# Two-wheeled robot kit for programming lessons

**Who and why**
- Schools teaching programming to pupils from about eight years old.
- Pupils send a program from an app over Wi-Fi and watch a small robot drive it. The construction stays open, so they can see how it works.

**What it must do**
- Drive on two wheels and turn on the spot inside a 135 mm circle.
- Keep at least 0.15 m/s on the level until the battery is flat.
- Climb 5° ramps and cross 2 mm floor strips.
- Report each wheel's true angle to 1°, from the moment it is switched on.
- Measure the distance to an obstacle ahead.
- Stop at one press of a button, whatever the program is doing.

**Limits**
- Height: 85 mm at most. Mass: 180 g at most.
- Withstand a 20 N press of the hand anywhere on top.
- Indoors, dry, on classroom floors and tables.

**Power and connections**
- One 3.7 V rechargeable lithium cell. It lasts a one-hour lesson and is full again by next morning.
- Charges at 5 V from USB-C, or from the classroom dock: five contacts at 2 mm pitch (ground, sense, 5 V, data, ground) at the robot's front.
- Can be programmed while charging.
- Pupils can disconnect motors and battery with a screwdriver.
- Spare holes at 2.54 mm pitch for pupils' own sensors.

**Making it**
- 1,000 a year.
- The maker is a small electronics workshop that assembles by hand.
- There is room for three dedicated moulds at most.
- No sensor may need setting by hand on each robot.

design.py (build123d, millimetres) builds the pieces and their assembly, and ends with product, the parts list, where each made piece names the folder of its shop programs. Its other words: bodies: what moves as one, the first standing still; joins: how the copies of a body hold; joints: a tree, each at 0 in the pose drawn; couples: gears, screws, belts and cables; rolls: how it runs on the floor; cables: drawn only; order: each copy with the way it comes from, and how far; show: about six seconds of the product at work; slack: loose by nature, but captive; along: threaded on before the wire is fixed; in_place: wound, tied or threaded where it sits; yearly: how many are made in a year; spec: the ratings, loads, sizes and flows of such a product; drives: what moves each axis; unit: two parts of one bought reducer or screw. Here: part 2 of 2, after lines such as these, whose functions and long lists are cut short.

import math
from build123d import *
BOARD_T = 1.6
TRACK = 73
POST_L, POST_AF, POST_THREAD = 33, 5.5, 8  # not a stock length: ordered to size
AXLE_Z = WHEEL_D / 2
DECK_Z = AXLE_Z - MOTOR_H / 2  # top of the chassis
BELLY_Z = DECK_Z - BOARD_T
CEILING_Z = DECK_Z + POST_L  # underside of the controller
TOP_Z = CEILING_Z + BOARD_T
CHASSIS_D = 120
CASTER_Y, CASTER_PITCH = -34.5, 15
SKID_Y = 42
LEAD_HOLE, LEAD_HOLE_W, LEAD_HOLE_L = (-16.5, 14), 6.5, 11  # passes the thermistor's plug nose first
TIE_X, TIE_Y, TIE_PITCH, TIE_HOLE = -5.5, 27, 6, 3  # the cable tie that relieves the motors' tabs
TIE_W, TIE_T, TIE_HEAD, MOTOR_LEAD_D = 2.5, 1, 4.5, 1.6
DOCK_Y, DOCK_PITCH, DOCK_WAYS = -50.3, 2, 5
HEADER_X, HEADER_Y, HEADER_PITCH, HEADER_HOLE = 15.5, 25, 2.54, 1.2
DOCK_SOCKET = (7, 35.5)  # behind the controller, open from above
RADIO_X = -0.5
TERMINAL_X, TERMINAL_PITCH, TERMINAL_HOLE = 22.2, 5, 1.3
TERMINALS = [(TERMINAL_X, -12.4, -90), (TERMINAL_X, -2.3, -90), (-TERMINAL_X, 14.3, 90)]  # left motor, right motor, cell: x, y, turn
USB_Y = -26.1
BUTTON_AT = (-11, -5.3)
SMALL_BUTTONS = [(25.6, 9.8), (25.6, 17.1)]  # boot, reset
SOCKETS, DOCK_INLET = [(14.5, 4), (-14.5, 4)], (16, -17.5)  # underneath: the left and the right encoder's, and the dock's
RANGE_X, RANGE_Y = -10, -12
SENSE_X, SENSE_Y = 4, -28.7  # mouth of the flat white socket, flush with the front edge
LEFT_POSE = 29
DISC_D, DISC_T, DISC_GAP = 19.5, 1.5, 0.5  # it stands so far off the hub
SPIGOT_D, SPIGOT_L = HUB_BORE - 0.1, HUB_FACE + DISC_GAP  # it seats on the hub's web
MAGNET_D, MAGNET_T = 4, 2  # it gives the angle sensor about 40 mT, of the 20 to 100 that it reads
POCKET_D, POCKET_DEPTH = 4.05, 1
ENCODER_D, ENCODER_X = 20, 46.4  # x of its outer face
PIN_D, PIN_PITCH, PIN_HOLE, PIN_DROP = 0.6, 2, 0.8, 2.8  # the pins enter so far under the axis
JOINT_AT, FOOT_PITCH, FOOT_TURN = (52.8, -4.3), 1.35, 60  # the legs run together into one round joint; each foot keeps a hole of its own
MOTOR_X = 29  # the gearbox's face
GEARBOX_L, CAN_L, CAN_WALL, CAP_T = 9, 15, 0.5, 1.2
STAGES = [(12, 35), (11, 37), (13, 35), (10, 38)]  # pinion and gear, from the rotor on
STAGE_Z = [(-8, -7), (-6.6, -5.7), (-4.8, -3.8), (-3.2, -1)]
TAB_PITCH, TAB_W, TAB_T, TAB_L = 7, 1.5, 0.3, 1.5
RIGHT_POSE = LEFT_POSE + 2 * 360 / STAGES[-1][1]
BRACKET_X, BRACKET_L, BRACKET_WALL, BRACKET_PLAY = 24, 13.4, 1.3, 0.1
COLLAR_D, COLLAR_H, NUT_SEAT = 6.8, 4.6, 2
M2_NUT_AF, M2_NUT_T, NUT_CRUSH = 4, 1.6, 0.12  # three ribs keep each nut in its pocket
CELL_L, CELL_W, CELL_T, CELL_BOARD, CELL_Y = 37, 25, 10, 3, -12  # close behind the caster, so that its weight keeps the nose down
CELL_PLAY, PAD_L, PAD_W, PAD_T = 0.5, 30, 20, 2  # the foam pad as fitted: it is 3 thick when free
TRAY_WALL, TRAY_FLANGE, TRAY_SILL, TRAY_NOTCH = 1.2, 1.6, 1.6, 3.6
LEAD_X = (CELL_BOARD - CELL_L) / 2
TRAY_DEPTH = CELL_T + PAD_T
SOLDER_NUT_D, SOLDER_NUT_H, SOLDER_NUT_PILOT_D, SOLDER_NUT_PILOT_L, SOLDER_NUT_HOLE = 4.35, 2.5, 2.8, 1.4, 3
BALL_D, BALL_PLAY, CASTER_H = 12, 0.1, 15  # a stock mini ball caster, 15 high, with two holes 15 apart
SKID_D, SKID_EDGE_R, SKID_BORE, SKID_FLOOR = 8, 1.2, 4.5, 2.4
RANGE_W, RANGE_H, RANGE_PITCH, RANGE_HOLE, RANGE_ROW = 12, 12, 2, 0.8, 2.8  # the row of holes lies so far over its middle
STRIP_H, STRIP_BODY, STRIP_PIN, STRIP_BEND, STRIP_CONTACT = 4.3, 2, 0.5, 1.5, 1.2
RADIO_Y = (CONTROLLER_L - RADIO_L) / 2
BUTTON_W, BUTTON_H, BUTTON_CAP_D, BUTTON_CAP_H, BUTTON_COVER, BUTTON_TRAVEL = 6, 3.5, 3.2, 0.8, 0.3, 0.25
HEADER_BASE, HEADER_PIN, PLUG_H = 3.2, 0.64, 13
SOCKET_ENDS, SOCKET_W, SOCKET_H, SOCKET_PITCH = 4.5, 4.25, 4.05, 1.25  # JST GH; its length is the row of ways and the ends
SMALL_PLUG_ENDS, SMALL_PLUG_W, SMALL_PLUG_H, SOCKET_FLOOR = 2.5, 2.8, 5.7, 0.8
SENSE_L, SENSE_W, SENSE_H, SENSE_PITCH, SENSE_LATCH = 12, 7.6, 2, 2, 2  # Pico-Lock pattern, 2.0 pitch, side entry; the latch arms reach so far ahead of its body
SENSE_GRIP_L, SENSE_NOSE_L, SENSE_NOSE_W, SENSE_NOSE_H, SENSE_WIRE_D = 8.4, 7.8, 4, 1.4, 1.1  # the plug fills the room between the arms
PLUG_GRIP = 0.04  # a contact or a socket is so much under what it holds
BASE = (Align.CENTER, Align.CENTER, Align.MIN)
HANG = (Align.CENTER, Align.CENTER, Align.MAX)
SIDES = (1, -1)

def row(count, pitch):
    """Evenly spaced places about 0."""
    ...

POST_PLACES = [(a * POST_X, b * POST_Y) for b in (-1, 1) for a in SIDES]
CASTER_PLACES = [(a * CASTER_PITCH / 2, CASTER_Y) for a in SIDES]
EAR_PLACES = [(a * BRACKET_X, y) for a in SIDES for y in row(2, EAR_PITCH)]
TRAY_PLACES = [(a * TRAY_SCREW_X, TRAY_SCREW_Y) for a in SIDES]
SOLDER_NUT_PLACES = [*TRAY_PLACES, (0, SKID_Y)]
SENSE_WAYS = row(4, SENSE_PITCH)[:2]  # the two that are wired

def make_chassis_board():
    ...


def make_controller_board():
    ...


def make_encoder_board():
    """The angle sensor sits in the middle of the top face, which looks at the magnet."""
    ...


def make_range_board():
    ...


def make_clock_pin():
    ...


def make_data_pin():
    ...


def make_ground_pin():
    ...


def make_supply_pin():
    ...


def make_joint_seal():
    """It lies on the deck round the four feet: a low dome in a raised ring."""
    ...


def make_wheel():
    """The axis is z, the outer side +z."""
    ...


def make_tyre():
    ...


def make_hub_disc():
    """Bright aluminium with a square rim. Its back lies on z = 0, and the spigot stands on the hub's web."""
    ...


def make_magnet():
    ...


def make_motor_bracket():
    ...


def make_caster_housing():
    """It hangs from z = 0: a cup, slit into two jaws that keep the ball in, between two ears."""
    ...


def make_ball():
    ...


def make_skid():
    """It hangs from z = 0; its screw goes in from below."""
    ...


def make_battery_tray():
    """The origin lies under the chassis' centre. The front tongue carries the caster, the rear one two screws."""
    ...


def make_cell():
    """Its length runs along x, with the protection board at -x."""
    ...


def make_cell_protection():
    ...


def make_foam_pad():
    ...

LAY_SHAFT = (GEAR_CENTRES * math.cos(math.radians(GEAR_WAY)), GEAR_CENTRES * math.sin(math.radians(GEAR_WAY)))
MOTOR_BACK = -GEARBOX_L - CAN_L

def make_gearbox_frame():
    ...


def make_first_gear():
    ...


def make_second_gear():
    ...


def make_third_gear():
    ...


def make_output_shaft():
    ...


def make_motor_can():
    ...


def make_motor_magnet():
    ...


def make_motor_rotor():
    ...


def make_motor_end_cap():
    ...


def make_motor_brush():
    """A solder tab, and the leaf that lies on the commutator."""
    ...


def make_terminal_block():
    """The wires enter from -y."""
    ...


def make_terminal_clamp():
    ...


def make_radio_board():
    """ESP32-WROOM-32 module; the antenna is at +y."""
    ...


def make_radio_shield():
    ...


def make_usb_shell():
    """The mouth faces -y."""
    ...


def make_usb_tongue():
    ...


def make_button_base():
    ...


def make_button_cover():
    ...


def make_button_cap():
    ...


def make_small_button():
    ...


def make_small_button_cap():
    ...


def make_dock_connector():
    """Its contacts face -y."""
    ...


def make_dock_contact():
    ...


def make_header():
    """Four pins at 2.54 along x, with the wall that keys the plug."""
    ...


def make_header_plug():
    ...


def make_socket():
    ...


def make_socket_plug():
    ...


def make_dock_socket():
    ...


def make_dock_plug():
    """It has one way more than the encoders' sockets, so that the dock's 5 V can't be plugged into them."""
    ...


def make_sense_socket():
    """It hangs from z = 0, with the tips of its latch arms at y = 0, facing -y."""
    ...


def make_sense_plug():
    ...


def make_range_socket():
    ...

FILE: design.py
def make_range_contact():
    """A sleeve that grips one pin."""
    with BuildPart() as contact:
        Box(STRIP_CONTACT, STRIP_CONTACT, STRIP_H - 0.5, align=BASE)
        with Locations((0, 0, 0.5)):
            Box(STRIP_PIN, STRIP_PIN - PLUG_GRIP, STRIP_H, align=BASE, mode=Mode.SUBTRACT)
    return contact.part


def make_range_header():
    """The body of an angled header."""
    with BuildPart() as header:
        with BuildSketch(Plane.XZ.offset(-STRIP_BEND)):
            with Locations((0, STRIP_BODY / 2)):
                Rectangle(4 * RANGE_PITCH, STRIP_BODY)
                with GridLocations(RANGE_PITCH, 0, 4, 1):
                    Rectangle(STRIP_PIN, STRIP_PIN, mode=Mode.SUBTRACT)
        extrude(amount=-STRIP_BODY)
    return header.part


def make_range_pin():
    """Its tail goes down through the board, its tip points to +y."""
    with BuildPart() as pin:
        with Locations((0, 0, (STRIP_BODY + STRIP_PIN) / 2)):
            Box(STRIP_PIN, STRIP_PIN, STRIP_BODY + BOARD_T, align=HANG)
            Box(STRIP_PIN, STRIP_BEND + STRIP_BODY + 3.5, STRIP_PIN, align=(Align.CENTER, Align.MIN, Align.MAX))
    return pin.part


# ---------------------------------------------------------------- Posts, screws and nuts
def make_post():
    with BuildPart() as post:
        with BuildSketch():
            RegularPolygon(POST_AF / 2, 6, major_radius=False)
        extrude(amount=POST_L)
        with Locations((0, 0, 0), (0, 0, POST_L)):
            Hole(1.5, POST_THREAD)  # M3
    return post.part


def pan_screw(d, length, head_d, head_h, recess):
    side, crown, dome = (0.4, 0.2, 0.45) if recess == "cross" else (0.55, 0.32, 0.24)
    with BuildPart() as screw:
        with BuildSketch(Plane.XZ):
            with BuildLine():
                Polyline((0, head_h), (0, -length), (0.4 * d, -length), (d / 2, 0.1 * d - length), (d / 2, 0), (head_d / 2, 0), (head_d / 2, side * head_h))
                RadiusArc((head_d / 2, side * head_h), (crown * head_d, head_h), -dome * head_d)
                Line((crown * head_d, head_h), (0, head_h))
            make_face()
        revolve(axis=Axis.Z)
        with BuildSketch(Plane.XY.offset(head_h)):
            if recess == "cross":
                Rectangle(0.52 * head_d, 0.13 * head_d)
                Rectangle(0.13 * head_d, 0.52 * head_d)
                RegularPolygon(0.19 * head_d, 4, rotation=0)
            else:
                Circle(0.25 * head_d)
                with PolarLocations(0.27 * head_d, 6):
                    Circle(0.09 * head_d, mode=Mode.SUBTRACT)
        extrude(amount=-0.55 * head_h, mode=Mode.SUBTRACT)
    return screw.part


def make_post_screw():
    return pan_screw(3, 8, 5.6, 2.4, "six lobes")


def make_caster_screw():
    return pan_screw(2.9, 16, 5.5, 2.4, "cross")


def make_m2_screw():
    return pan_screw(2, 6, 4, 1.6, "cross")


def hex_nut(d, across_flats, height):
    with BuildPart() as nut:
        with BuildSketch():
            RegularPolygon(across_flats / 2, 6, major_radius=False)
        extrude(amount=height)
        with BuildSketch(Plane.XZ) as blank:
            Rectangle(0.6 * across_flats, height, align=Align.MIN)
            chamfer(blank.vertices().group_by(Axis.X)[-1], 0.09 * across_flats)
        revolve(axis=Axis.Z, mode=Mode.INTERSECT)
        Hole(d / 2)
    return nut.part


def make_m2_nut():
    return hex_nut(2, M2_NUT_AF, M2_NUT_T)


def make_solder_nut():
    with BuildPart() as nut:
        Cylinder(SOLDER_NUT_D / 2, SOLDER_NUT_H, align=BASE)
        Cylinder(SOLDER_NUT_PILOT_D / 2, SOLDER_NUT_PILOT_L, align=HANG)
        Hole(1)  # M2
    return nut.part


def make_cable_tie():
    """Closed through two holes, round four leads that lie on z = 0; its head is underneath."""
    inside = TIE_PITCH - TIE_T - 0.2
    with BuildPart() as tie:
        for grow, mode in ((TIE_T, Mode.ADD), (0, Mode.SUBTRACT)):
            with BuildSketch(Plane.XZ) as loop:
                with Locations((0, -BOARD_T - grow)):
                    Rectangle(inside + 2 * grow, BOARD_T + 2 * (MOTOR_LEAD_D + grow), align=(Align.CENTER, Align.MIN))
                fillet(loop.vertices().group_by(Axis.Y)[-1], MOTOR_LEAD_D + grow)
                fillet(loop.vertices().group_by(Axis.Y)[0], 0.2 + grow)
            extrude(amount=TIE_W / 2, both=True, mode=mode)
        with Locations((inside / 2, 0, -BOARD_T - 0.2)):
            Box(TIE_HEAD, TIE_HEAD, 3.5, align=HANG)
    return tie.part


# ---------------------------------------------------------------- Places: left first, then right
FLIP = Rot(180, 0, 0)
HALVES = [Rot(0, 0, 0), Rot(0, 0, 180)]
ALONG_AXLE = Plane((0, 0, AXLE_Z), x_dir=(0, 1, 0), z_dir=(1, 0, 0)).location
MOTORS = [half * ALONG_AXLE * Pos(0, 0, MOTOR_X) for half in HALVES]
SHAFTS = [motor * Rot(0, 0, pose) for motor, pose in zip(MOTORS, (LEFT_POSE, RIGHT_POSE))]
WHEELS = [shaft * Pos(0, 0, TRACK / 2 - MOTOR_X) for shaft in SHAFTS]
ENCODERS = [half * Plane((ENCODER_X, 0, AXLE_Z), x_dir=(0, -1, 0), z_dir=(-1, 0, 0)).location for half in HALVES]
PINS = [Pos(ENCODER_X, y, AXLE_Z - PIN_DROP) for y in row(4, PIN_PITCH)]
HEADERS = [Pos(a * HEADER_X, HEADER_Y, DECK_Z) * Rot(0, 0, 90) for a in SIDES]
BLOCKS = [Pos(x, y, TOP_Z) * Rot(0, 0, turn) for x, y, turn in TERMINALS]
PLUGS = [Pos(x, y, CEILING_Z) * Rot(0, 0, 90) * FLIP for x, y in SOCKETS]
DOCK_PLUGS = [Pos(*DOCK_INLET, CEILING_Z) * Rot(0, 0, 90) * FLIP, Pos(*DOCK_SOCKET, DECK_Z) * Rot(0, 0, 90)]
RANGE = Plane((RANGE_X, RANGE_Y + STRIP_BODY / 2 + BOARD_T, CEILING_Z - STRIP_H - STRIP_BODY - STRIP_BEND - RANGE_ROW), x_dir=(1, 0, 0), z_dir=(0, -1, 0)).location
CELL_Z = BELLY_Z - TRAY_DEPTH

if __name__ == "__main__":
    wheel, tyre, disc, magnet = make_wheel(), make_tyre(), make_hub_disc(), make_magnet()
    bracket, encoder, seal, post = make_motor_bracket(), make_encoder_board(), make_joint_seal(), make_post()
    clock_pin, data_pin, ground_pin, supply_pin = make_clock_pin(), make_data_pin(), make_ground_pin(), make_supply_pin()
    frame, can, end_cap, field, brush = make_gearbox_frame(), make_motor_can(), make_motor_end_cap(), make_motor_magnet(), make_motor_brush()
    rotor, first, second, third, shaft = make_motor_rotor(), make_first_gear(), make_second_gear(), make_third_gear(), make_output_shaft()
    block, clamp, contact = make_terminal_block(), make_terminal_clamp(), make_dock_contact()
    small, small_cap = make_small_button(), make_small_button_cap()
    header, header_plug, socket, plug = make_header(), make_header_plug(), make_socket(), make_socket_plug()
    dock_socket, dock_plug = make_dock_socket(), make_dock_plug()
    range_contact, range_pin, solder_nut = make_range_contact(), make_range_pin(), make_solder_nut()
    post_screw, caster_screw, m2_screw, m2_nut = make_post_screw(), make_caster_screw(), make_m2_screw(), make_m2_nut()
    assembly = Compound(children=[
        Pos(0, 0, BELLY_Z) * make_chassis_board(),  # Chassis board-1
        Pos(0, 0, CEILING_Z) * make_controller_board(),  # Controller board-1
        *[Pos(x, y, DECK_Z) * post for x, y in POST_PLACES],  # Post
        *[Pos(x, y, TOP_Z) * post_screw for x, y in POST_PLACES],  # Post screw
        *[Pos(x, y, BELLY_Z) * FLIP * post_screw for x, y in POST_PLACES],  # Post screw
        *[place * wheel for place in WHEELS],  # Wheel
        *[place * tyre for place in WHEELS],  # Tyre
        *[place * Pos(0, 0, SPIGOT_L) * disc for place in WHEELS],  # Hub disc
        *[place * Pos(0, 0, SPIGOT_L + DISC_T - POCKET_DEPTH) * magnet for place in WHEELS],  # Encoder magnet
        *[place * encoder for place in ENCODERS],  # Encoder board
        *[half * PINS[0] * clock_pin for half in HALVES],  # Encoder clock pin
        *[half * PINS[1] * data_pin for half in HALVES],  # Encoder data pin
        *[half * PINS[2] * ground_pin for half in HALVES],  # Encoder ground pin
        *[half * PINS[3] * supply_pin for half in HALVES],  # Encoder supply pin
        *[half * Pos(*JOINT_AT, DECK_Z) * seal for half in HALVES],  # Joint seal
        *[place * frame for place in MOTORS],  # Gearbox frame
        *[place * can for place in MOTORS],  # Motor can
        *[place * end_cap for place in MOTORS],  # Motor end cap
        *[place * half * field for place in MOTORS for half in HALVES],  # Motor magnet
        *[place * half * brush for place in MOTORS for half in HALVES],  # Motor brush
        *[place * rotor for place in MOTORS],  # Motor rotor
        *[place * Pos(*LAY_SHAFT) * first for place in MOTORS],  # First gear
        *[place * second for place in MOTORS],  # Second gear
        *[place * Pos(*LAY_SHAFT) * third for place in MOTORS],  # Third gear
        *[place * shaft for place in SHAFTS],  # Output shaft
        *[half * Pos(BRACKET_X, 0, DECK_Z) * bracket for half in HALVES],  # Motor bracket
        *[Pos(x, y, BELLY_Z) * FLIP * m2_screw for x, y in EAR_PLACES],  # M2 screw
        *[Pos(x, y, DECK_Z + NUT_SEAT) * m2_nut for x, y in EAR_PLACES],  # M2 nut
        Pos(0, 0, BELLY_Z) * make_battery_tray(),  # Battery tray-1
        *[Pos(x, y, BELLY_Z - TRAY_FLANGE) * FLIP * m2_screw for x, y in TRAY_PLACES],  # M2 screw
        *[Pos(x, y, DECK_Z) * solder_nut for x, y in SOLDER_NUT_PLACES],  # Solder nut
        Pos(TIE_X, TIE_Y, DECK_Z) * make_cable_tie(),  # Cable tie-1
        Pos(CELL_BOARD / 2, CELL_Y, BELLY_Z) * make_foam_pad(),  # Foam pad-1
        Pos(0, CELL_Y, CELL_Z) * make_cell(),  # Cell-1
        Pos(0, CELL_Y, CELL_Z) * make_cell_protection(),  # Cell protection-1
        Pos(0, CASTER_Y, CASTER_H) * make_caster_housing(),  # Caster housing-1
        Pos(0, CASTER_Y, BALL_D / 2) * make_ball(),  # Caster ball-1
        *[Pos(x, y, DECK_Z) * caster_screw for x, y in CASTER_PLACES],  # Caster screw
        Pos(0, SKID_Y, BELLY_Z) * make_skid(),  # Skid-1
        Pos(0, SKID_Y, BELLY_Z - SKID_FLOOR) * FLIP * m2_screw,  # M2 screw-7
        Pos(0, DOCK_Y, DECK_Z) * make_dock_connector(),  # Dock connector-1
        *[Pos(x, DOCK_Y, DECK_Z) * contact for x in row(DOCK_WAYS, DOCK_PITCH)],  # Dock contact
        *[place * header for place in HEADERS],  # Header
        *[place * header_plug for place in HEADERS],  # Header plug
        *[place * socket for place in PLUGS],  # Socket
        *[place * plug for place in PLUGS],  # Socket plug
        *[place * dock_socket for place in DOCK_PLUGS],  # Dock socket
        *[place * dock_plug for place in DOCK_PLUGS],  # Dock plug
        *[place * block for place in BLOCKS],  # Terminal block
        *[place * Pos(x, 0, 0) * clamp for place in BLOCKS for x in row(2, TERMINAL_PITCH)],  # Terminal clamp
        Pos(RADIO_X, RADIO_Y, TOP_Z) * make_radio_board(),  # Radio module-1
        Pos(RADIO_X, RADIO_Y, TOP_Z) * make_radio_shield(),  # Radio shield-1
        Pos(0, USB_Y, TOP_Z) * make_usb_shell(),  # USB socket-1
        Pos(0, USB_Y, TOP_Z) * make_usb_tongue(),  # USB tongue-1
        Pos(*BUTTON_AT, TOP_Z) * make_button_base(),  # Power button-1
        Pos(*BUTTON_AT, TOP_Z) * make_button_cover(),  # Power button frame-1
        Pos(*BUTTON_AT, TOP_Z) * make_button_cap(),  # Power button cap-1
        *[Pos(x, y, TOP_Z) * small for x, y in SMALL_BUTTONS],  # Small button
        *[Pos(x, y, TOP_Z) * small_cap for x, y in SMALL_BUTTONS],  # Small button cap
        Pos(SENSE_X, SENSE_Y, CEILING_Z) * make_sense_socket(),  # Thermistor socket-1
        Pos(SENSE_X, SENSE_Y, CEILING_Z) * make_sense_plug(),  # Thermistor plug-1
        Pos(RANGE_X, RANGE_Y, CEILING_Z) * FLIP * make_range_socket(),  # Range socket-1
        *[Pos(RANGE_X + x, RANGE_Y, CEILING_Z) * FLIP * range_contact for x in row(4, RANGE_PITCH)],  # Range contact
        RANGE * make_range_board(),  # Range board-1
        RANGE * Pos(0, RANGE_ROW, BOARD_T) * make_range_header(),  # Range header-1
        *[RANGE * Pos(x, RANGE_ROW, BOARD_T) * range_pin for x in row(4, RANGE_PITCH)],  # Range pin
    ])


# ---------------------------------------------------------------- Leads
def lead(d, colour, points, first, last):
    """A wire through points, which leaves along first and arrives along last."""
    points = [Vector(p) for p in points]
    inner = [((b - a).normalized() + (c - b).normalized()).normalized() for a, b, c in zip(points, points[1:], points[2:])]
    ways = [Vector(first).normalized(), *inner, Vector(last).normalized()]
    return {"d": d, "finish": f"{colour} plastic", "through": [["frame", list(p), list(way)] for p, way in zip(points, ways)]}


UP, DOWN, LEFT, RIGHT, AHEAD, ASTERN = (0, 0, 1), (0, 0, -1), (1, 0, 0), (-1, 0, 0), (0, -1, 0), (0, 1, 0)
ENTRY_Z = TOP_Z + 3.2
ENTRIES = [(x, y + pole, ENTRY_Z) for x, y, _ in TERMINALS for pole in row(2, TERMINAL_PITCH)]
TAB_X = MOTOR_X + MOTOR_BACK - TAB_L + 0.5
TABS = [end for a in SIDES for end in (((a * TAB_X, -TAB_PITCH / 2, AXLE_Z + TAB_W / 2), DOWN), ((a * TAB_X, (TAB_PITCH + TAB_W) / 2, AXLE_Z), AHEAD))]
MOTOR_WAYS = [  # from the terminal, over the radio and down behind the rear edge; then from the tie to the tab
    ("black", [(17.5, -14.8, 62.9), (12, -10.4, 64), (5.6, -4.5, 66.3), (0, 1, 68.2), (-6, 8.2, 68.8), (-11, 15.5, 67.3), (-16.3, 25.4, 64.4), (-18, 31.6, 57), (-10, 32.6, 47.5), (-4.8, 34.6, 40)],
     [(-3.6, 14, 32), (0.4, 5, 35.8), (3.2, -1.6, 34.8)]),
    ("red", [(17.5, -9.8, 62.9), (11.5, -7, 64.2), (6.7, -3.4, 66.6), (1.9, 1.4, 69), (-2.7, 7.7, 70.3), (-5.5, 14.6, 69.8), (-8.4, 22, 66.8), (-12.3, 30.3, 61), (-6.6, 37.6, 48)],
     [(-3.6, 14.6, 27.2), (0.6, 10.6, 28.8), (3.4, 7, 29.8)]),
    ("black", [(17.5, -4.8, 62.9), (11, -1.6, 64), (6, 2.8, 67), (3.5, 6.6, 69.6), (1.4, 12, 70.8), (-0.3, 19, 69.3), (-2.2, 25.8, 65.5), (-4.2, 31.1, 58.5), (-6, 35.2, 48)],
     [(-5.6, 14, 33), (-3.6, 5, 36.4), (-3.7, -1.6, 35)]),
    ("red", [(17.5, 0.2, 62.9), (11.5, 0.6, 65.2), (7.6, 1, 69), (3.6, 2.8, 72.3), (-0.6, 6.8, 73.9), (-4.7, 13.4, 72.7), (-11.3, 23, 66.6), (-15.3, 30.5, 60), (-10, 37.2, 46)],
     [(-5.4, 13, 28.4), (-4.3, 7.5, 29.8)]),
]
LEAD_Y, LEAD_Z = CELL_Y + CELL_W / 2 - 1, CELL_Z + CELL_T / 2
CELL_WAYS = [  # from the cell, through the chassis and the controller's notch to the terminal
    ("red", 0.7, [(-15.2, 15.4, 31), (-11.5, 19.5, 44), (-11, 25, 53), (-11, 25, 60), (-10.6, 20.5, 64.6), (-11.4, 14.5, 64.2), (-16.5, 11.8, 62.9)]),
    ("black", -0.7, [(-16.7, 16.8, 31), (-10.5, 18.6, 38.2), (-9.4, 22.4, 46.5), (-11, 27, 53), (-11.6, 27, 60), (-13, 23.4, 63.4), (-14.4, 18.8, 63.4), (-17.5, 16.8, 62.9)]),
]
LOOP_Y, LOOP_R = SENSE_Y - 0.1, 3.4
SLACK_LOOP, SLACK_PITCH = [(9.5, 19, 54.5), (4, 15.5, 53), (1.8, 12, 48), (3.5, 9, 43), (8.5, 6.5, 41), (13, 4.8, 43.5)], 1.4
DOCK_BOW = [(7, 26.5, 38), (7.8, 20.5, 37.5), (11.5, 14, 37), (14.5, 8.5, 37.5), (14.5, 2, 38), (14.5, -7, 39.5)]
PLUG_TOP = DECK_Z + HEADER_BASE + PLUG_H
HANGING_Z = CEILING_Z - SOCKET_FLOOR - SMALL_PLUG_H
STANDING_Z = DECK_Z + SOCKET_FLOOR + SMALL_PLUG_H


def motor_lead(k):
    """Leads 0 and 1 feed the left motor; under the tie the black ones lie on the red ones."""
    (colour, above, ahead), (tab, arrival) = MOTOR_WAYS[k], TABS[k]
    x, z = TIE_X - row(2, MOTOR_LEAD_D)[k // 2], DECK_Z + MOTOR_LEAD_D * (1.5 - k % 2)
    r = 6.2 + MOTOR_LEAD_D * (k % 2)
    bend = [(x, TIE_Y + TIE_W + r * math.cos(a), z + r - r * math.sin(a)) for a in (0, math.pi / 4, math.pi / 2)]
    return lead(MOTOR_LEAD_D, colour, [ENTRIES[k], *above, *bend, (x, TIE_Y, z), (x, TIE_Y - 2 * TIE_W, z), *ahead, tab], RIGHT, arrival)


def from_cell(aside, tier):
    """The start of a lead: out of the tray's notch and up through the chassis. tier is 1 for the upper pair, -1 for the lower."""
    x, y, z, r = LEAD_X + aside, LEAD_HOLE[1] - 0.8 * tier, LEAD_Z + tier, 4.8 - 0.8 * tier
    return [(x, LEAD_Y, z), *[(x, y - r + r * math.sin(a), z + r - r * math.cos(a)) for a in (0, math.pi / 4, math.pi / 2)], (x, y, DECK_Z)]


def thermistor_wire(side):
    """From the cell, over the right motor, forward under the controller and round into the white plug."""
    x, z, gap = SENSE_X + SENSE_WAYS[side > 0], CEILING_Z - SENSE_H / 2, 0.7 * side
    loop = [(x, LOOP_Y - LOOP_R * math.sin(k * math.pi / 4), z - LOOP_R * (1 + math.cos(k * math.pi / 4))) for k in range(5)]
    points = [*from_cell(gap, 1), (-16.2 + gap, 12.6, 31), (-13 + gap, 7.5, 36.4), (-9 + gap, -2, 38), (-3 + 1.3 * gap, -9, 41.6), (x - 0.8, -15.5, 47), (x, -23, 49.8),
              *loop, (x, SENSE_Y + 1, z)]
    return lead(SENSE_WIRE_D, "white", points, ASTERN, ASTERN)


def encoder_wire(side, way):
    """From the header's plug through a full turn of slack, inboard and forward, and up into the controller."""
    y0, (x1, y1) = HEADER_Y + row(4, HEADER_PITCH)[way], SOCKETS[0]
    aside = row(4, SLACK_PITCH)[way]
    points = [(HEADER_X, y0, PLUG_TOP - 2), (HEADER_X, y0, PLUG_TOP + 3.5), (HEADER_X - 1, (y0 + SLACK_LOOP[0][1] + aside) / 2 + 0.6, PLUG_TOP + 9.4),
              *[(x, y + aside, z) for x, y, z in SLACK_LOOP], (x1, y1 + row(4, SOCKET_PITCH)[way], HANGING_Z - 3), (x1, y1 + row(4, SOCKET_PITCH)[way], HANGING_Z + 1)]
    return lead(0.9, "red", [(side * x, y, z) for x, y, z in points], UP, UP)


def dock_wire(way, colour):
    """From the chassis' socket forward past the left header, out in a bow of slack, over the left motor and up into the controller."""
    (x0, y0), (x1, y1) = DOCK_SOCKET, DOCK_INLET
    along, aside = row(DOCK_WAYS, SOCKET_PITCH)[way], row(DOCK_WAYS, 1.1)[way]
    points = [(x0, y0 + along, STANDING_Z - 1), (x0, y0 + along, STANDING_Z + 1.5), (x0 + aside / 2, y0 + along - 2, STANDING_Z + 5.5 + aside / 2),
              *[(x + aside, y, z) for x, y, z in DOCK_BOW], (x1 + aside / 2, y1 + along + 2, HANGING_Z - 7 + aside / 2), (x1, y1 + along, HANGING_Z - 2), (x1, y1 + along, HANGING_Z + 1)]
    return lead(0.9, colour, points, UP, UP)


# ---------------------------------------------------------------- Product
GEAR_MOTOR = "N20 gear motor with 100:1 spur gearbox, 6 V, 120 rpm, 0.36 A stalled"
TERMINAL = "screw terminal, 2 poles, pcb 5.00 mm, 300 V 10 A"
RADIO = "ESP32-WROOM-32 radio module, 3.3 V"
USB = "USB-C receptacle, 16 pins, surface mount with four shell tabs, 5 V 3 A"
BUTTON = "tactile switch 6 x 6 x 4.3, surface mount, 12 V 50 mA"
SMALL = "tactile switch 3.4 x 4.2, surface mount, 12 V 50 mA"
DOCK = "docking connector, 5 spring contacts at 2 mm, 1 A"
STRIP_SOCKET = "pin header, female 1x4, 2 mm pitch, 4.3 mm high, surface mount"
STRIP_HEADER = "pin header 1x4, 2 mm pitch, angled"
CASTER = "mini ball caster, 12 mm steel ball in a plastic cup, 15 high, two holes 15 apart"
CELL = "lithium pouch cell 102535, 3.7 V, 0.8 Ah, with protection board and thermistor"
CELL_VOLTS, MOTOR_VOLTS, MOTOR_RPM, MOTOR_STALL = 3.7, 6, 120, 0.085
MOTOR_OHMS, DRIVER_OHMS = MOTOR_VOLTS / 0.36, 0.2  # a stalled winding, and a bridge's two switches
STALL = round(MOTOR_STALL * CELL_VOLTS / MOTOR_VOLTS * MOTOR_OHMS / (MOTOR_OHMS + DRIVER_OHMS), 3)  # N m at the wheel, on one cell
WHEEL_SPEED = round(6 * MOTOR_RPM * CELL_VOLTS / MOTOR_VOLTS)  # degrees a second
NAMES = {1: "left", 2: "right"}
PIN_NAMES = ["Encoder clock pin", "Encoder data pin", "Encoder ground pin", "Encoder supply pin"]
TRAIN = ["Motor rotor", "First gear", "Second gear", "Third gear", "Output shaft"]


def copies(name, first, last=None):
    return [f"{name}-{k}" for k in range(first, (last or first) + 1)]


def bought(name, material, finish, grams, **more):
    return {"bought": name, "material": material, "finish": finish, "grams": grams, **more}


def thread(d, pitch, start, end, male=False):
    return {"male": male, "d": d, "pitch": pitch, "from": start, "to": end}


def train_body(k, stage):
    return f"{NAMES[k]} wheel" if stage == 4 else f"{NAMES[k]} {TRAIN[stage].lower()}"

def train_joint(k, stage):
    at = MOTORS[k - 1] * Pos(*(LAY_SHAFT if stage % 2 else (0, 0)), STAGE_Z[stage - 1][0] if 0 < stage < 4 else (0 if stage else -GEARBOX_L))
    return {"name": train_body(k, stage), "type": "hinge", "on": "frame", "moves": train_body(k, stage), "at": list(at.position), "axis": [1, 0, 0]}


def put(what, way, travel):
    return {"put": what, "from": list(way), "travel": travel}


def drive_group(k):
    out = LEFT if k == 1 else RIGHT
    motor = [f"{name}-{k}" for name in ("Gearbox frame", "Motor can", "Motor end cap", *TRAIN)] + copies("Motor magnet", 2 * k - 1, 2 * k) + copies("Motor brush", 2 * k - 1, 2 * k)
    return [
        {"group": f"{NAMES[k]} tyred wheel", "steps": [{"put": [f"Wheel-{k}"]}, put([f"Tyre-{k}"], out, 12), put([f"Hub disc-{k}"], out, 8)]},
        {"group": f"{NAMES[k]} drive", "steps": [{"put": motor}, put([f"@{NAMES[k]} tyred wheel"], out, 15), put([f"Encoder magnet-{k}"], out, 5)]},
        {"group": f"{NAMES[k]} bracket", "steps": [{"put": [f"Motor bracket-{k}"]}, put(copies("M2 nut", 2 * k - 1, 2 * k), UP, 6)]},
        {"group": f"{NAMES[k]} encoder", "steps": [{"put": [f"Encoder board-{k}"]}, put([f"{pin}-{k}" for pin in PIN_NAMES], out, 6)]},
    ]


product = {
    "name": "Two-wheeled teaching robot",
    "yearly": 1000,
    "pieces": {
        "Chassis board": {"folder": "chassis_board", "material": "FR4", "finish": "black plastic"},
        "Controller board": {"folder": "controller_board", "material": "FR4", "finish": "black plastic"},
        "Encoder board": {"folder": "encoder_board", "material": "FR4", "finish": "black plastic"},
        "Range board": {"folder": "range_board", "material": "FR4", "finish": "black plastic"},
        **{pin: {"folder": pin.lower().replace(" ", "_"), "material": "brass C260", "finish": "tin"} for pin in PIN_NAMES},
        "Wheel": {"folder": "wheel", "material": "ABS", "finish": "black plastic"},
        "Tyre": {"folder": "tyre", "material": "rubber NR", "finish": "black rubber"},
        "Hub disc": {"folder": "hub_disc", "material": "aluminium 6061-T6", "finish": "aluminium"},
        "Motor bracket": {"folder": "motor_bracket", "material": "ABS", "finish": "white plastic"},
        "Battery tray": {"folder": "battery_tray", "material": "PA12", "finish": "black plastic"},
        "Skid": {"folder": "skid", "material": "acetal (POM)", "finish": "white plastic"},
        "Caster housing": bought(CASTER, "PA6", "white plastic", 1.4),
        "Caster ball": bought(CASTER, "bearing steel", "chrome", 7.1),
        "Joint seal": bought("insulating epoxy resin, dam and fill", "epoxy resin", "#58585a plastic", 0.01),
        "Encoder magnet": bought(f"neodymium disc magnet {MAGNET_D} x {MAGNET_T}, N52, poled across its diameter", "neodymium", "nickel", 0.19),
        "Post": bought(f"hexagon standoff M3 x {POST_L}, female-female, 5.5 across flats, nylon", "PA6", "black plastic", 0.9,
                       threads=[thread(3, 0.5, [0, 0, 0], [0, 0, POST_THREAD]), thread(3, 0.5, [0, 0, POST_L], [0, 0, POST_L - POST_THREAD])]),
        "Post screw": bought("ISO 14583 M3x8 pan head screw, six lobes", "steel", "zinc steel", 0.75, threads=[thread(3, 0.5, [0, 0, 0], [0, 0, -8], True)]),
        "Caster screw": {"bought": "TAPPING 2.9x16"},
        "M2 screw": bought("pan head screw M2 x 6, cross recess, with nylon locking patch", "steel", "zinc steel", 0.28, threads=[thread(2, 0.4, [0, 0, 0], [0, 0, -6], True)]),
        "M2 nut": {"bought": "ISO4032 M2"},
        "Solder nut": bought("surface-mount steel nut M2 x 2.5, tinned, thread right through", "steel", "tin", 0.26,
                             threads=[thread(2, 0.4, [0, 0, -SOLDER_NUT_PILOT_L], [0, 0, SOLDER_NUT_H])]),
        "Cable tie": bought("nylon cable tie, 2.5 wide, closed through two holes", "PA6", "black plastic", 0.15),
        "Gearbox frame": bought(GEAR_MOTOR, "brass", "brass", 2.4),
        "Motor can": bought(GEAR_MOTOR, "steel", "zinc steel", 2.3),
        "Motor end cap": bought(GEAR_MOTOR, "PA6", "black plastic", 0.2),
        "Motor magnet": bought(GEAR_MOTOR, "ferrite", "dark grey", 0.5),
        "Motor brush": bought(GEAR_MOTOR, "phosphor bronze", "tin", 0.02),
        "Motor rotor": bought(GEAR_MOTOR, "steel and copper", "copper", 2.5),
        "First gear": bought(GEAR_MOTOR, "steel", "steel", 0.2),
        "Second gear": bought(GEAR_MOTOR, "steel", "steel", 0.2),
        "Third gear": bought(GEAR_MOTOR, "steel", "steel", 0.2),
        "Output shaft": bought(GEAR_MOTOR, "steel", "steel", 1),
        "Cell": bought(CELL, "cell in aluminium foil", "aluminium", 16),
        "Cell protection": bought(CELL, "polyimide tape over a board", "yellow", 0.9),
        "Foam pad": bought(f"self-adhesive foam pad {PAD_L} x {PAD_W} x 3", "foam", "black", 0.2),
        "Terminal block": bought(TERMINAL, "PA6", "#0a7fd0 plastic", 0.7),
        "Terminal clamp": bought(TERMINAL, "brass", "nickel", 0.7),
        "Radio module": bought(RADIO, "FR4", "black plastic", 1.6),
        "Radio shield": bought(RADIO, "nickel silver", "nickel", 0.7),
        "USB socket": bought(USB, "stainless steel", "nickel", 0.5),
        "USB tongue": bought(USB, "PA6", "black plastic", 0.2),
        "Power button": bought(BUTTON, "PA6", "black plastic", 0.15),
        "Power button frame": bought(BUTTON, "stainless steel", "nickel", 0.1),
        "Power button cap": bought(BUTTON, "PA6", "#f59a48 plastic", 0.03),
        "Small button": bought(SMALL, "stainless steel", "nickel", 0.06),
        "Small button cap": bought(SMALL, "PA6", "black plastic", 0.01),
        "Dock connector": bought(DOCK, "PA6", "black plastic", 0.8),
        "Dock contact": bought(DOCK, "brass", "tin", 0.03),
        "Header": bought("polarised header, 4 pins at 2.54 mm, 3 A", "PA6", "black plastic", 0.5),
        "Header plug": bought("keyed crimp plug, 4 ways at 2.54 mm, 3 A", "PA6", "black plastic", 0.7),
        "Socket": bought("JST GH socket, 4 ways, top entry, 1 A", "PA6", "white plastic", 0.15),
        "Socket plug": bought("JST GH keyed crimp plug, 4 ways, 1 A", "PA6", "white plastic", 0.1),
        "Dock socket": bought("JST GH socket, 5 ways, top entry, 1 A", "PA6", "white plastic", 0.18),
        "Dock plug": bought("JST GH keyed crimp plug, 5 ways, 1 A", "PA6", "white plastic", 0.12),
        "Thermistor socket": bought("flat locking socket, Pico-Lock pattern, 4 ways at 2 mm, side entry, 2 high, 2 A", "PA6", "white plastic", 0.3),
        "Thermistor plug": bought("flat keyed crimp plug, Pico-Lock pattern, 4 ways at 2 mm, 2 A", "PA6", "white plastic", 0.1),
        "Range socket": bought(STRIP_SOCKET, "PA6", "black plastic", 0.07),
        "Range contact": bought(STRIP_SOCKET, "phosphor bronze", "tin", 0.02),
        "Range header": bought(STRIP_HEADER, "PA6", "black plastic", 0.05),
        "Range pin": bought(STRIP_HEADER, "brass", "tin", 0.025),
    },
    "bodies": {
        "frame": ["Chassis board-1"],
        **{train_body(k, 4): [f"{name}-{k}" for name in ("Output shaft", "Wheel", "Tyre", "Hub disc", "Encoder magnet")] for k in NAMES},
        **{train_body(k, stage): [f"{TRAIN[stage]}-{k}"] for k in NAMES for stage in range(4)},
        "caster ball": ["Caster ball-1"],
        "button": ["Power button cap-1"],
    },
    "joins": [
        *[[f"Wheel-{k}", f"Output shaft-{k}", "press"] for k in NAMES],
        *[[f"Tyre-{k}", f"Wheel-{k}", "press"] for k in NAMES],  # stretched over the rib, which makes it about 0.8 larger than drawn
        *[[f"Motor bracket-{k}", f"Gearbox frame-{k}", "press"] for k in NAMES],
        *[[f"M2 nut-{n}", f"Motor bracket-{(n + 1) // 2}", "press"] for n in range(1, 5)],
        ["Cable tie-1", "Chassis board-1", "tie"],
        *[[f"Hub disc-{k}", f"Wheel-{k}", "glue"] for k in NAMES],  # two-part epoxy, as for the magnet
        *[[f"Encoder magnet-{k}", f"Hub disc-{k}", "glue"] for k in NAMES],
        *[[f"{pin}-{k}", board, "solder"] for k in NAMES for pin in PIN_NAMES for board in (f"Encoder board-{k}", "Chassis board-1")],
        *[[f"Joint seal-{k}", "Chassis board-1", "glue"] for k in NAMES],
        *[[part, "Chassis board-1", "solder"] for part in (*copies("Dock contact", 1, DOCK_WAYS), *copies("Header", 1, 2), "Dock socket-2", *copies("Solder nut", 1, 3))],
        *[[part, "Controller board-1", "solder"] for part in (*copies("Terminal clamp", 1, 6), *copies("Socket", 1, 2), "Dock socket-1", *copies("Small button", 1, 2),
                                                              "Radio module-1", "USB socket-1", "Power button-1", "Thermistor socket-1", *copies("Range contact", 1, 4))],
        *[[f"Range pin-{n}", "Range board-1", "solder"] for n in range(1, 5)],
        *[[f"Range pin-{n}", f"Range contact-{n}", "press"] for n in range(1, 5)],
        *[[f"Header plug-{k}", f"Header-{k}", "press"] for k in NAMES],
        *[[f"{plug}-{n}", f"{socket}-{n}", "press"] for plug, socket in (("Socket plug", "Socket"), ("Dock plug", "Dock socket")) for n in (1, 2)],  # these plugs also latch
        ["Thermistor plug-1", "Thermistor socket-1", "press"],
        ["Foam pad-1", "Chassis board-1", "glue"],
    ],
    "joints": [
        *[train_joint(k, stage) for k in NAMES for stage in range(4, -1, -1)],
        {"name": "caster", "type": "ball", "on": "frame", "moves": "caster ball", "at": [0, CASTER_Y, BALL_D / 2], "axis": [0, 0, 1], "slack": True},
        {"name": "button", "type": "slide", "on": "frame", "moves": "button", "at": [*BUTTON_AT, TOP_Z + BUTTON_H], "axis": list(DOWN), "range": [0, BUTTON_TRAVEL]},
    ],
    "couples": [{"follows": train_body(k, stage), "drive": train_body(k, stage + 1), "ratio": -STAGES[stage][1] / STAGES[stage][0],
                 "between": [f"{TRAIN[stage]}-{k}", f"{TRAIN[stage + 1]}-{k}"], "unit": True} for k in NAMES for stage in range(3, -1, -1)],
    "drives": [{"joint": train_body(k, 4), "by": [f"Motor can-{k}", f"Motor rotor-{k}"], "rated": round(STALL / 4, 3), "peak": STALL, "speed": WHEEL_SPEED} for k in NAMES],
    "rolls": {"along": list(AHEAD), "wheels": [[train_body(k, 4), f"Tyre-{k}"] for k in NAMES]},
    # Rails
    #   VBAT   3.7 V, 1 A     the cell, by its two leads, the third terminal and a resettable fuse; a diode trips the fuse if the leads are swapped
    #   VCHG   4.6 V, 1 A     5 V from USB-C or the dock connector, each through a diode: the charger (0.26 A) and VPATH
    #   VPATH  3.7 V, 1 A     the cell, or 4.3 V from VCHG while that is there, so that the cell charges without load: the on/off controller, the voltage monitor and the cell's lamp
    #   VSYS   3.7 V, 1 A     VPATH behind the power switch: the regulator, the motor bridges and the colour LED
    #   3V3    3.3 V, 0.5 A   the regulator: radio, serial bridge, accelerometer, two small LEDs, encoders and range sensor
    # Loads and inputs
    #   motors         0.21 A each stalled; a MOSFET bridge each (3 A), whose decoder never turns on both switches of a leg; the two motor terminals and 22 AWG leads
    #   encoders       3V3 and one I2C bus each; bent pins, chassis tracks and a harness of four red wires
    #   range sensor   3V3 and the right bus; its own socket under the controller
    #   dock           5 V, two grounds, a sense line and a data line, both clamped behind resistors; the five-way harness
    #   thermistor     in the cell; the white pair takes it to the charger
    #   orange button  on, and stop: each press toggles the power switch, whatever the program does; under 3.08 V the monitor switches off too
    "cables": [
        *[motor_lead(k) for k in range(4)],
        *[lead(1.2, colour, [*from_cell(aside, -1), *way, entry], ASTERN, RIGHT) for (colour, aside, way), entry in zip(CELL_WAYS, ENTRIES[4:])],
        *[thermistor_wire(side) for side in SIDES],
        *[encoder_wire(side, way) for side in SIDES for way in range(4)],
        *[dock_wire(way, colour) for way, colour in enumerate(("black", "yellow", "red", "yellow", "black"))],
    ],
    "order": [
        {"put": ["Chassis board-1"]},
        put(["Dock connector-1", *copies("Dock contact", 1, DOCK_WAYS)], UP, 10),
        put([*copies("Header", 1, 2), "Dock socket-2", *copies("Solder nut", 1, 3)], UP, 10),
        *drive_group(1),
        *drive_group(2),
        {"group": "battery", "steps": [{"put": ["Battery tray-1"]}, put(["Cell-1", "Cell protection-1"], UP, 15)]},
        # from above
        *[put([f"@{side} {unit}"], UP, 40) for unit in ("drive", "bracket") for side in NAMES.values()],
        put(copies("Post", 1, 4), UP, 40),
        # from below
        put([*copies("M2 screw", 1, 4), *copies("Post screw", 5, 8)], DOWN, 25),
        put(["Foam pad-1", "Skid-1"], DOWN, 25),
        put(["@battery"], DOWN, 25),  # its leads go up through the chassis first, the thermistor's plug ahead of the others
        put(copies("M2 screw", 5, 7), DOWN, 25),
        put(["Caster housing-1", "Caster ball-1"], DOWN, 25),
        # from above
        put(copies("Caster screw", 1, 2), UP, 40),
        {"put": ["Cable tie-1"], "in_place": "tied"},
        *[put([f"@{side} encoder"], UP, 40) for side in NAMES.values()],
        {"put": copies("Joint seal", 1, 2), "in_place": "poured"},
        {"group": "range sensor", "steps": [{"put": ["Range board-1"]}, put(["Range header-1", *copies("Range pin", 1, 4)], AHEAD, 6)]},
        {"group": "controller", "steps": [
            {"put": ["Controller board-1"]},
            put([*copies("Socket", 1, 2), "Dock socket-1", "Range socket-1", *copies("Range contact", 1, 4), "Thermistor socket-1"], DOWN, 10),
            put(["Radio module-1", "Radio shield-1"], UP, 10),
            put(["USB socket-1", "USB tongue-1"], UP, 10),
            put(["Power button-1", "Power button frame-1", "Power button cap-1"], UP, 10),
            *[put([f"Small button-{k}", f"Small button cap-{k}"], UP, 10) for k in (1, 2)],
            *[put([f"Terminal block-{k}", *copies("Terminal clamp", 2 * k - 1, 2 * k)], UP, 20) for k in (3, 2, 1)],
            put(["@range sensor"], DOWN, 10),
            put([*copies("Socket plug", 1, 2), "Dock plug-1"], DOWN, 10)]},  # on the bench, with the harnesses' other ends free
        put(["@controller"], UP, 30),
        put(copies("Post screw", 1, 4), UP, 20),
        # the harnesses' free ends are plugged last, and pulled first for service
        {"put": copies("Header plug", 1, 2), "path": [[0, 0, 9], [0, 15, 0]]},
        put(["Dock plug-2"], UP, 10),
        put(["Thermistor plug-1"], AHEAD, 10),
    ],
    "show": [
        {"move": {"button": BUTTON_TRAVEL}, "seconds": 0.3},
        {"move": {"button": 0}, "light": True, "seconds": 0.3},
        {"move": {"roll": 200}, "seconds": 2},
        {"move": {"roll": -100}, "seconds": 2.4},
        {"move": {"roll": 0}, "seconds": 1},
    ],
    "spec": {"grams": 150, "size": [CHASSIS_D, CHASSIS_D, None], "volts": CELL_VOLTS},
}
